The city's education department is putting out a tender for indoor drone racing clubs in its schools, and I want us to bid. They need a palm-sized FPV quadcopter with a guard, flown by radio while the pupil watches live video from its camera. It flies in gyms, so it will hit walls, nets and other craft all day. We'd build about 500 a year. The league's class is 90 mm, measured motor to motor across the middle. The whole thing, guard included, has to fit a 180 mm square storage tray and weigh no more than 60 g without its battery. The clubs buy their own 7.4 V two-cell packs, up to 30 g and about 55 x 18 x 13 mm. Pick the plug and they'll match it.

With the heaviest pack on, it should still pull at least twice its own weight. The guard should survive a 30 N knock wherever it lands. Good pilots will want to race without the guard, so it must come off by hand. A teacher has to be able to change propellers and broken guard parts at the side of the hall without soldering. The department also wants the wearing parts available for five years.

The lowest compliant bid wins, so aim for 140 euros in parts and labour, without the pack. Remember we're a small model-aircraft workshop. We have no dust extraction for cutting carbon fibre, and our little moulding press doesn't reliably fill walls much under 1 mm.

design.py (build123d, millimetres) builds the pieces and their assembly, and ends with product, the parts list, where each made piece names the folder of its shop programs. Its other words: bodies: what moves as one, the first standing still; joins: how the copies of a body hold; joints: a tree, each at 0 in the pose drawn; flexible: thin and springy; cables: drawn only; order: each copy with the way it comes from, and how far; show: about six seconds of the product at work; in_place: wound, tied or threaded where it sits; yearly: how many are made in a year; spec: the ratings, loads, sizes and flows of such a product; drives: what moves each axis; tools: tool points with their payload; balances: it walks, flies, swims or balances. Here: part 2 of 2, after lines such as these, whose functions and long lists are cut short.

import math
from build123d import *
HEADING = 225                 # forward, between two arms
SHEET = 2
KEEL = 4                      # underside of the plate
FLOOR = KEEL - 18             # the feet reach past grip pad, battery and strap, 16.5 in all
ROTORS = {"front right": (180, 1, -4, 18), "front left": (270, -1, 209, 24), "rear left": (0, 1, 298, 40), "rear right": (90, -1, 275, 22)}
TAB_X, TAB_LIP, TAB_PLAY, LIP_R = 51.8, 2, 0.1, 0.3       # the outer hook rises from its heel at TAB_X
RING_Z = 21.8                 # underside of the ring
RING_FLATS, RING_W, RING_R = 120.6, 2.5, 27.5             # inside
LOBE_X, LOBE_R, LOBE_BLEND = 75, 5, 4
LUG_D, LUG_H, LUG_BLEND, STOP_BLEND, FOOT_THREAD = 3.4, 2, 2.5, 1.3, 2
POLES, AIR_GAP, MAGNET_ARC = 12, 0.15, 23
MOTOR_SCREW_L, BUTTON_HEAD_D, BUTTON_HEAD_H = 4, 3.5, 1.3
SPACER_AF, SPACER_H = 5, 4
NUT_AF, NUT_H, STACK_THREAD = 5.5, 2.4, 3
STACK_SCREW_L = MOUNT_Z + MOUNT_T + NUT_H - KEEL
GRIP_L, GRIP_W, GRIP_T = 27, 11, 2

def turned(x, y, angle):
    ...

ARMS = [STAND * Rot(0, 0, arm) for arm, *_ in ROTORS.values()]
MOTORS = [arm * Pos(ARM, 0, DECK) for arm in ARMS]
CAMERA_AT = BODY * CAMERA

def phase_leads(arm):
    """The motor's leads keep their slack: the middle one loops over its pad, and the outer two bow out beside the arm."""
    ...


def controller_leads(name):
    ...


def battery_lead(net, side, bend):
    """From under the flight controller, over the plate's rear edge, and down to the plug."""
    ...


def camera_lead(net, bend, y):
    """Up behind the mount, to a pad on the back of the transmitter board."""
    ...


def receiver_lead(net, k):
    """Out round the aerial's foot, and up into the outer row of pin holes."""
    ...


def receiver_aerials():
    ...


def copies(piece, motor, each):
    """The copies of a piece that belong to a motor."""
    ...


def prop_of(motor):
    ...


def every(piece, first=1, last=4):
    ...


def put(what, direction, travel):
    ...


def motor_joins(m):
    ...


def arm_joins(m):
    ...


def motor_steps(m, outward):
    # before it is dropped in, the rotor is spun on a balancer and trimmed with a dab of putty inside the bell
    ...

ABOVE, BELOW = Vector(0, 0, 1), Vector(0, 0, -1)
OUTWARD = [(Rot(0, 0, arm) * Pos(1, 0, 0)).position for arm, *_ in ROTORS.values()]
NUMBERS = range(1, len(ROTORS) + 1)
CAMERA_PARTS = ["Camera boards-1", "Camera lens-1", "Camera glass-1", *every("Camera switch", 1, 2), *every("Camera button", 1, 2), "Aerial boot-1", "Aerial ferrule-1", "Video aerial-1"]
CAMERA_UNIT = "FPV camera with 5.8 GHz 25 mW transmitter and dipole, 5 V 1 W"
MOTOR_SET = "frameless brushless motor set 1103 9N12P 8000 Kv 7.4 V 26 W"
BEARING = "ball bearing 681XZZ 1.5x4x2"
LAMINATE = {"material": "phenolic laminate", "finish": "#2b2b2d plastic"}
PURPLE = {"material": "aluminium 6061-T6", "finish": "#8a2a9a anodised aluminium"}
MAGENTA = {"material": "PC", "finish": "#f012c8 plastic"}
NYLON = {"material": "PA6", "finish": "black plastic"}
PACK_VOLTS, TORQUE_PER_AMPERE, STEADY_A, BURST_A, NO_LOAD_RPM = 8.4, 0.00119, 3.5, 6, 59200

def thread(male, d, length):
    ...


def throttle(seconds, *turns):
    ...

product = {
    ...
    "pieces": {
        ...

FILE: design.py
        "Guard post": {"folder": "guard_post", **LAMINATE},
        "Guard ring": {"folder": "guard_ring", "material": "aluminium 7075-T6", "finish": "#2b2b2d anodised aluminium"},
        "Guard elastic": {"bought": "elastic band 6.4 x 1.3", "material": "rubber NR", "finish": "#ff9a50 rubber", "grams": 0.05},
        "Motor base": {"folder": "motor_base", **PURPLE},
        "Stator core": {"bought": MOTOR_SET, "material": "electrical steel M270-35A", "finish": "#4a5a50 paint", "grams": 0.95},
        "Stator winding": {"bought": MOTOR_SET, "material": "copper", "finish": "copper", "grams": 0.55},
        "Magnet": {"bought": "neodymium arc magnet N48SH 12.3 x 11.3 x 3", "material": "neodymium", "finish": "nickel", "grams": 0.026},
        "Bearing outer ring": {"bought": BEARING, "material": "bearing steel 100Cr6", "finish": "steel", "grams": 0.09},
        "Bearing inner ring": {"bought": BEARING, "material": "bearing steel 100Cr6", "finish": "steel", "grams": 0.04},
        "Flux ring": {"folder": "flux_ring", "material": "free-cutting steel 11SMnPb30", "finish": "blackened steel"},
        "Bell": {"folder": "bell", **PURPLE},
        "Shaft": {"folder": "shaft", "material": "stainless steel 420", "finish": "stainless steel"},
        "Washer": {"bought": "brass shim washer 1.55 x 2.3 x 0.3", "material": "brass C260", "finish": "brass", "grams": 0.006},
        "E-clip": {"bought": "E-clip DIN 6799 size 1.2", "material": "spring steel", "finish": "steel", "grams": 0.01, "flexible": True},
        "Motor screw": {"bought": "button head socket screw M2x4 with threadlocker", "material": "bolt steel 23MnB4", "finish": "zinc steel", "grams": 0.14, "threads": thread(True, FOOT_THREAD, -MOTOR_SCREW_L)},
        "Propeller CCW": {"folder": "propeller_ccw", **MAGENTA},
        "Propeller CW": {"folder": "propeller_cw", **MAGENTA},
        "Foam tape": {"folder": "foam_tape", "material": "foam", "finish": "#606062 rubber"},
        "Speed controller": {"folder": "speed_controller", "material": "FR4", "finish": "black plastic"},
        "Stack screw": {"bought": "nylon pan head screw ISO 1580 M3x16, cut flush with its nut", **NYLON, "grams": 0.16, "threads": thread(True, STACK_THREAD, -STACK_SCREW_L)},
        "Stack spacer": {"bought": "nylon hexagon spacer M3 x 4", **NYLON, "grams": 0.06, "threads": thread(False, STACK_THREAD, SPACER_H)},
        "Stack nut": {"bought": "nylon nut M3", **NYLON, "grams": 0.05, "threads": thread(False, STACK_THREAD, NUT_H)},
        "O-ring": {"bought": "ORING 3x1.5", "finish": "black rubber"},
        "Receiver tape": {"folder": "receiver_tape", "material": "foam", "finish": "#606062 rubber"},
        "Receiver": {"bought": "2.4 GHz serial receiver in heat-shrink, 5 V 0.15 W", "material": "FR4", "finish": "black plastic", "grams": 1},
        "Flight controller": {"folder": "flight_controller", "material": "FR4", "finish": "black plastic"},
        "Fuse": {"bought": "surface-mount fuse 1206, 20 A 32 V", "material": "FR4", "finish": "#efe6dc plastic", "grams": 0.02},
        "Camera mount": {"folder": "camera_mount", "material": "PA12", "finish": "#ecebec plastic"},
        "Camera boards": {"bought": CAMERA_UNIT, "material": "FR4", "finish": "#1f5f70 plastic", "grams": 1.6},
        "Camera lens": {"bought": CAMERA_UNIT, "material": "ABS", "finish": "black plastic", "grams": 1},
        "Camera glass": {"bought": CAMERA_UNIT, "material": "glass", "finish": "clear", "grams": 0.1},
        "Camera switch": {"bought": CAMERA_UNIT, "material": "PA6", "finish": "#efe6dc plastic", "grams": 0.04},
        "Camera button": {"bought": CAMERA_UNIT, "material": "PA6", "finish": "#6a6a72 plastic", "grams": 0.01},
        "Aerial boot": {"bought": CAMERA_UNIT, "material": "PVC", "finish": "#2e2e30 plastic", "grams": 0.3},
        "Aerial ferrule": {"bought": CAMERA_UNIT, "material": "brass C360", "finish": "brass", "grams": 0.1},
        "Video aerial": {"bought": CAMERA_UNIT, "material": "PVC", "finish": "#3a3a3e plastic", "grams": 0.4},
        "Grip pad": {"folder": "grip_pad", "material": "rubber", "finish": "black rubber"},
        "Battery strap": {"bought": "rubber ring 22 x 1.5", "material": "rubber NBR", "finish": "black rubber", "grams": 0.2},
        "Power plug": {"bought": "XT30U male battery plug, 15 A steady, 30 A peak, with its 18 AWG leads", "material": "PA6", "finish": "black plastic", "grams": 1.4},
    },
    "bodies": {"frame": ["X plate-1"],
               **{f"{name} rotor": [f"Shaft-{m}", f"Bell-{m}", f"Flux ring-{m}", f"E-clip-{m}", prop_of(m), *copies("Magnet", m, POLES), f"Washer-{m}", *copies("Bearing inner ring", m, 2)]
                  for m, name in zip(NUMBERS, ROTORS)}},
    "joins": [*[join for m in NUMBERS for join in motor_joins(m) + arm_joins(m)],
              ["Receiver tape-1", "X plate-1", "glue"], ["Receiver-1", "Receiver tape-1", "glue"], ["Grip pad-1", "X plate-1", "glue"],
              ["Fuse-1", "Flight controller-1", "glue"],   # reflowed with the board
              ["Battery strap-1", "X plate-1", "tie"], ["Camera boards-1", "Camera mount-1", "snap"]],
    "joints": [{"name": name, "type": "hinge", "on": "frame", "moves": f"{name} rotor", "at": list(at.position), "axis": [0, 0, 1]} for name, at in zip(ROTORS, MOTORS)],
    "drives": [{"joint": name, "by": [f"Stator core-{m}", copies("Magnet", m, POLES)[0]], "rated": TORQUE_PER_AMPERE * STEADY_A, "peak": TORQUE_PER_AMPERE * BURST_A,
                "speed": NO_LOAD_RPM * 6, "brake": False} for m, name in zip(NUMBERS, ROTORS)],
    "tools": [{"on": "Grip pad-1", "at": [0, 0, KEEL - GRIP_T - FLOOR], "payload_kg": 0.03}],   # the pilot's battery, 300 to 500 mAh
    "balances": True,
    # VBAT   7.4 V (8.4 V full), 2 to 3 A in the hover and up to 24 A in a burst: the pilot's two-cell LiPo pack, which is not fitted,
    #        XT30 plug (15 A steady and 30 A peak, for the drives' 14 and 24), 18 AWG silicone pair, 20 A fuse and planes of the flight controller.
    #        From its front and rear pads a red and a black lead go to each speed controller (6 A), and three phase leads on to its motor.
    # 5 V    1 A, step-down converter on the flight controller: camera with transmitter (0.2 A) by two leads, receiver (0.03 A) by three.
    #        The converter and USB each feed it through a diode, which leaves 4.6 V; USB cannot power the speed controllers.
    # 3.3 V  0.1 A, regulator on the flight controller: processor and gyro. Each speed controller has a 3.3 V regulator of its own.
    # Throttle goes from the processor's timers to each speed controller by the white lead. Rotor position is read from the idle phase.
    # There are no brakes or encoders. The radio's arming switch, loss of its signal, a blocked rotor, or lying overturned after a crash
    # stops the motors; the plug is the hard cut.
    "cables": [*[lead for arm in ARMS for lead in phase_leads(arm)], *[lead for name in ROTORS for lead in controller_leads(name)],
               battery_lead("VBAT", 1, (14.4, 9, 6.9)), battery_lead("GND", -1, (12, 13, 6.6)),
               camera_lead("+5V", (-6.7, -8.7, 17.5), -3.7), camera_lead("GND", (-5.7, -8.9, 17.1), -4.7),
               *[receiver_lead(net, k) for k, net in enumerate(("+5V", "GND", "SIGNAL"))], *receiver_aerials()],
    "order": [
        *[step for m, outward in zip(NUMBERS, OUTWARD) for step in motor_steps(m, outward)],
        {"group": "fused controller", "steps": [{"put": ["Flight controller-1"]}, put(["Fuse-1"], BELOW, 5)]},
        {"put": ["X plate-1"]},
        *[{"put": [f"Guard post-{m}"], "path": [list(-(TAB_LIP + TAB_PLAY) * outward), list(5 * BELOW), list(25 * outward)]} for m, outward in zip(NUMBERS, OUTWARD)],
        *[put([f"@motor {m}"], ABOVE, 10) for m in NUMBERS],
        put(every("Motor screw", 1, 16), BELOW, 8),
        put(every("Stack screw"), BELOW, 16),
        put(every("Stack spacer"), ABOVE, 14),
        put(["Grip pad-1"], BELOW, 5),
        {"put": ["Battery strap-1"], "in_place": "tied"},
        put([*every("Foam tape"), "Receiver tape-1"], ABOVE, 15),
        put([*every("Speed controller"), "Receiver-1"], ABOVE, 15),
        put(every("O-ring"), ABOVE, 10),
        put(["@fused controller"], ABOVE, 10),
        put(every("O-ring", 5, 8), ABOVE, 8),
        put(["Camera mount-1"], ABOVE, 8),
        put(every("Stack nut"), ABOVE, 6),
        put(CAMERA_PARTS, (Rot(CAMERA_AT.orientation) * Pos(ABOVE)).position, 12),
        put(["Power plug-1"], (0, 1, 0), 10),   # it comes on its lead, which is soldered in before the flight controller goes on
        put(["Guard ring-1"], ABOVE, 45),
        {"put": every("Guard elastic"), "in_place": "tied"},
        put([prop_of(m) for m in NUMBERS], ABOVE, 12),   # a fork under the can's rim takes the push, and spares the bearings
    ],
    "show": [throttle(1, 1, 1, 1, 1), throttle(1.5, 5, 5, 5, 5), throttle(1.2, 9, 7, 9, 7), throttle(1.2, 11, 9, 13, 11), throttle(1.1, 14, 12, 16, 14)],
    # The loads are a rotor's full thrust, and an indoor knock on the guard, at a lobe and at the middle of a side.
    "spec": {"grams": 58, "volts": 7.4, "size": [160, 160, None],
             "loads": [{"on": "Motor base-1", "newtons": 1.2, "way": list(ABOVE)},
                       {"on": "Guard ring-1", "newtons": 30, "way": [1, 0, 0], "at": [-LOBE_X - LOBE_R, 0, RING_Z + SHEET / 2 - FLOOR]},
                       {"on": "Guard ring-1", "newtons": 30, "way": [1, 1, 0], "at": [*turned(RING_FLATS / 2 + RING_W, 0, HEADING), RING_Z + SHEET / 2 - FLOOR]}]},
}
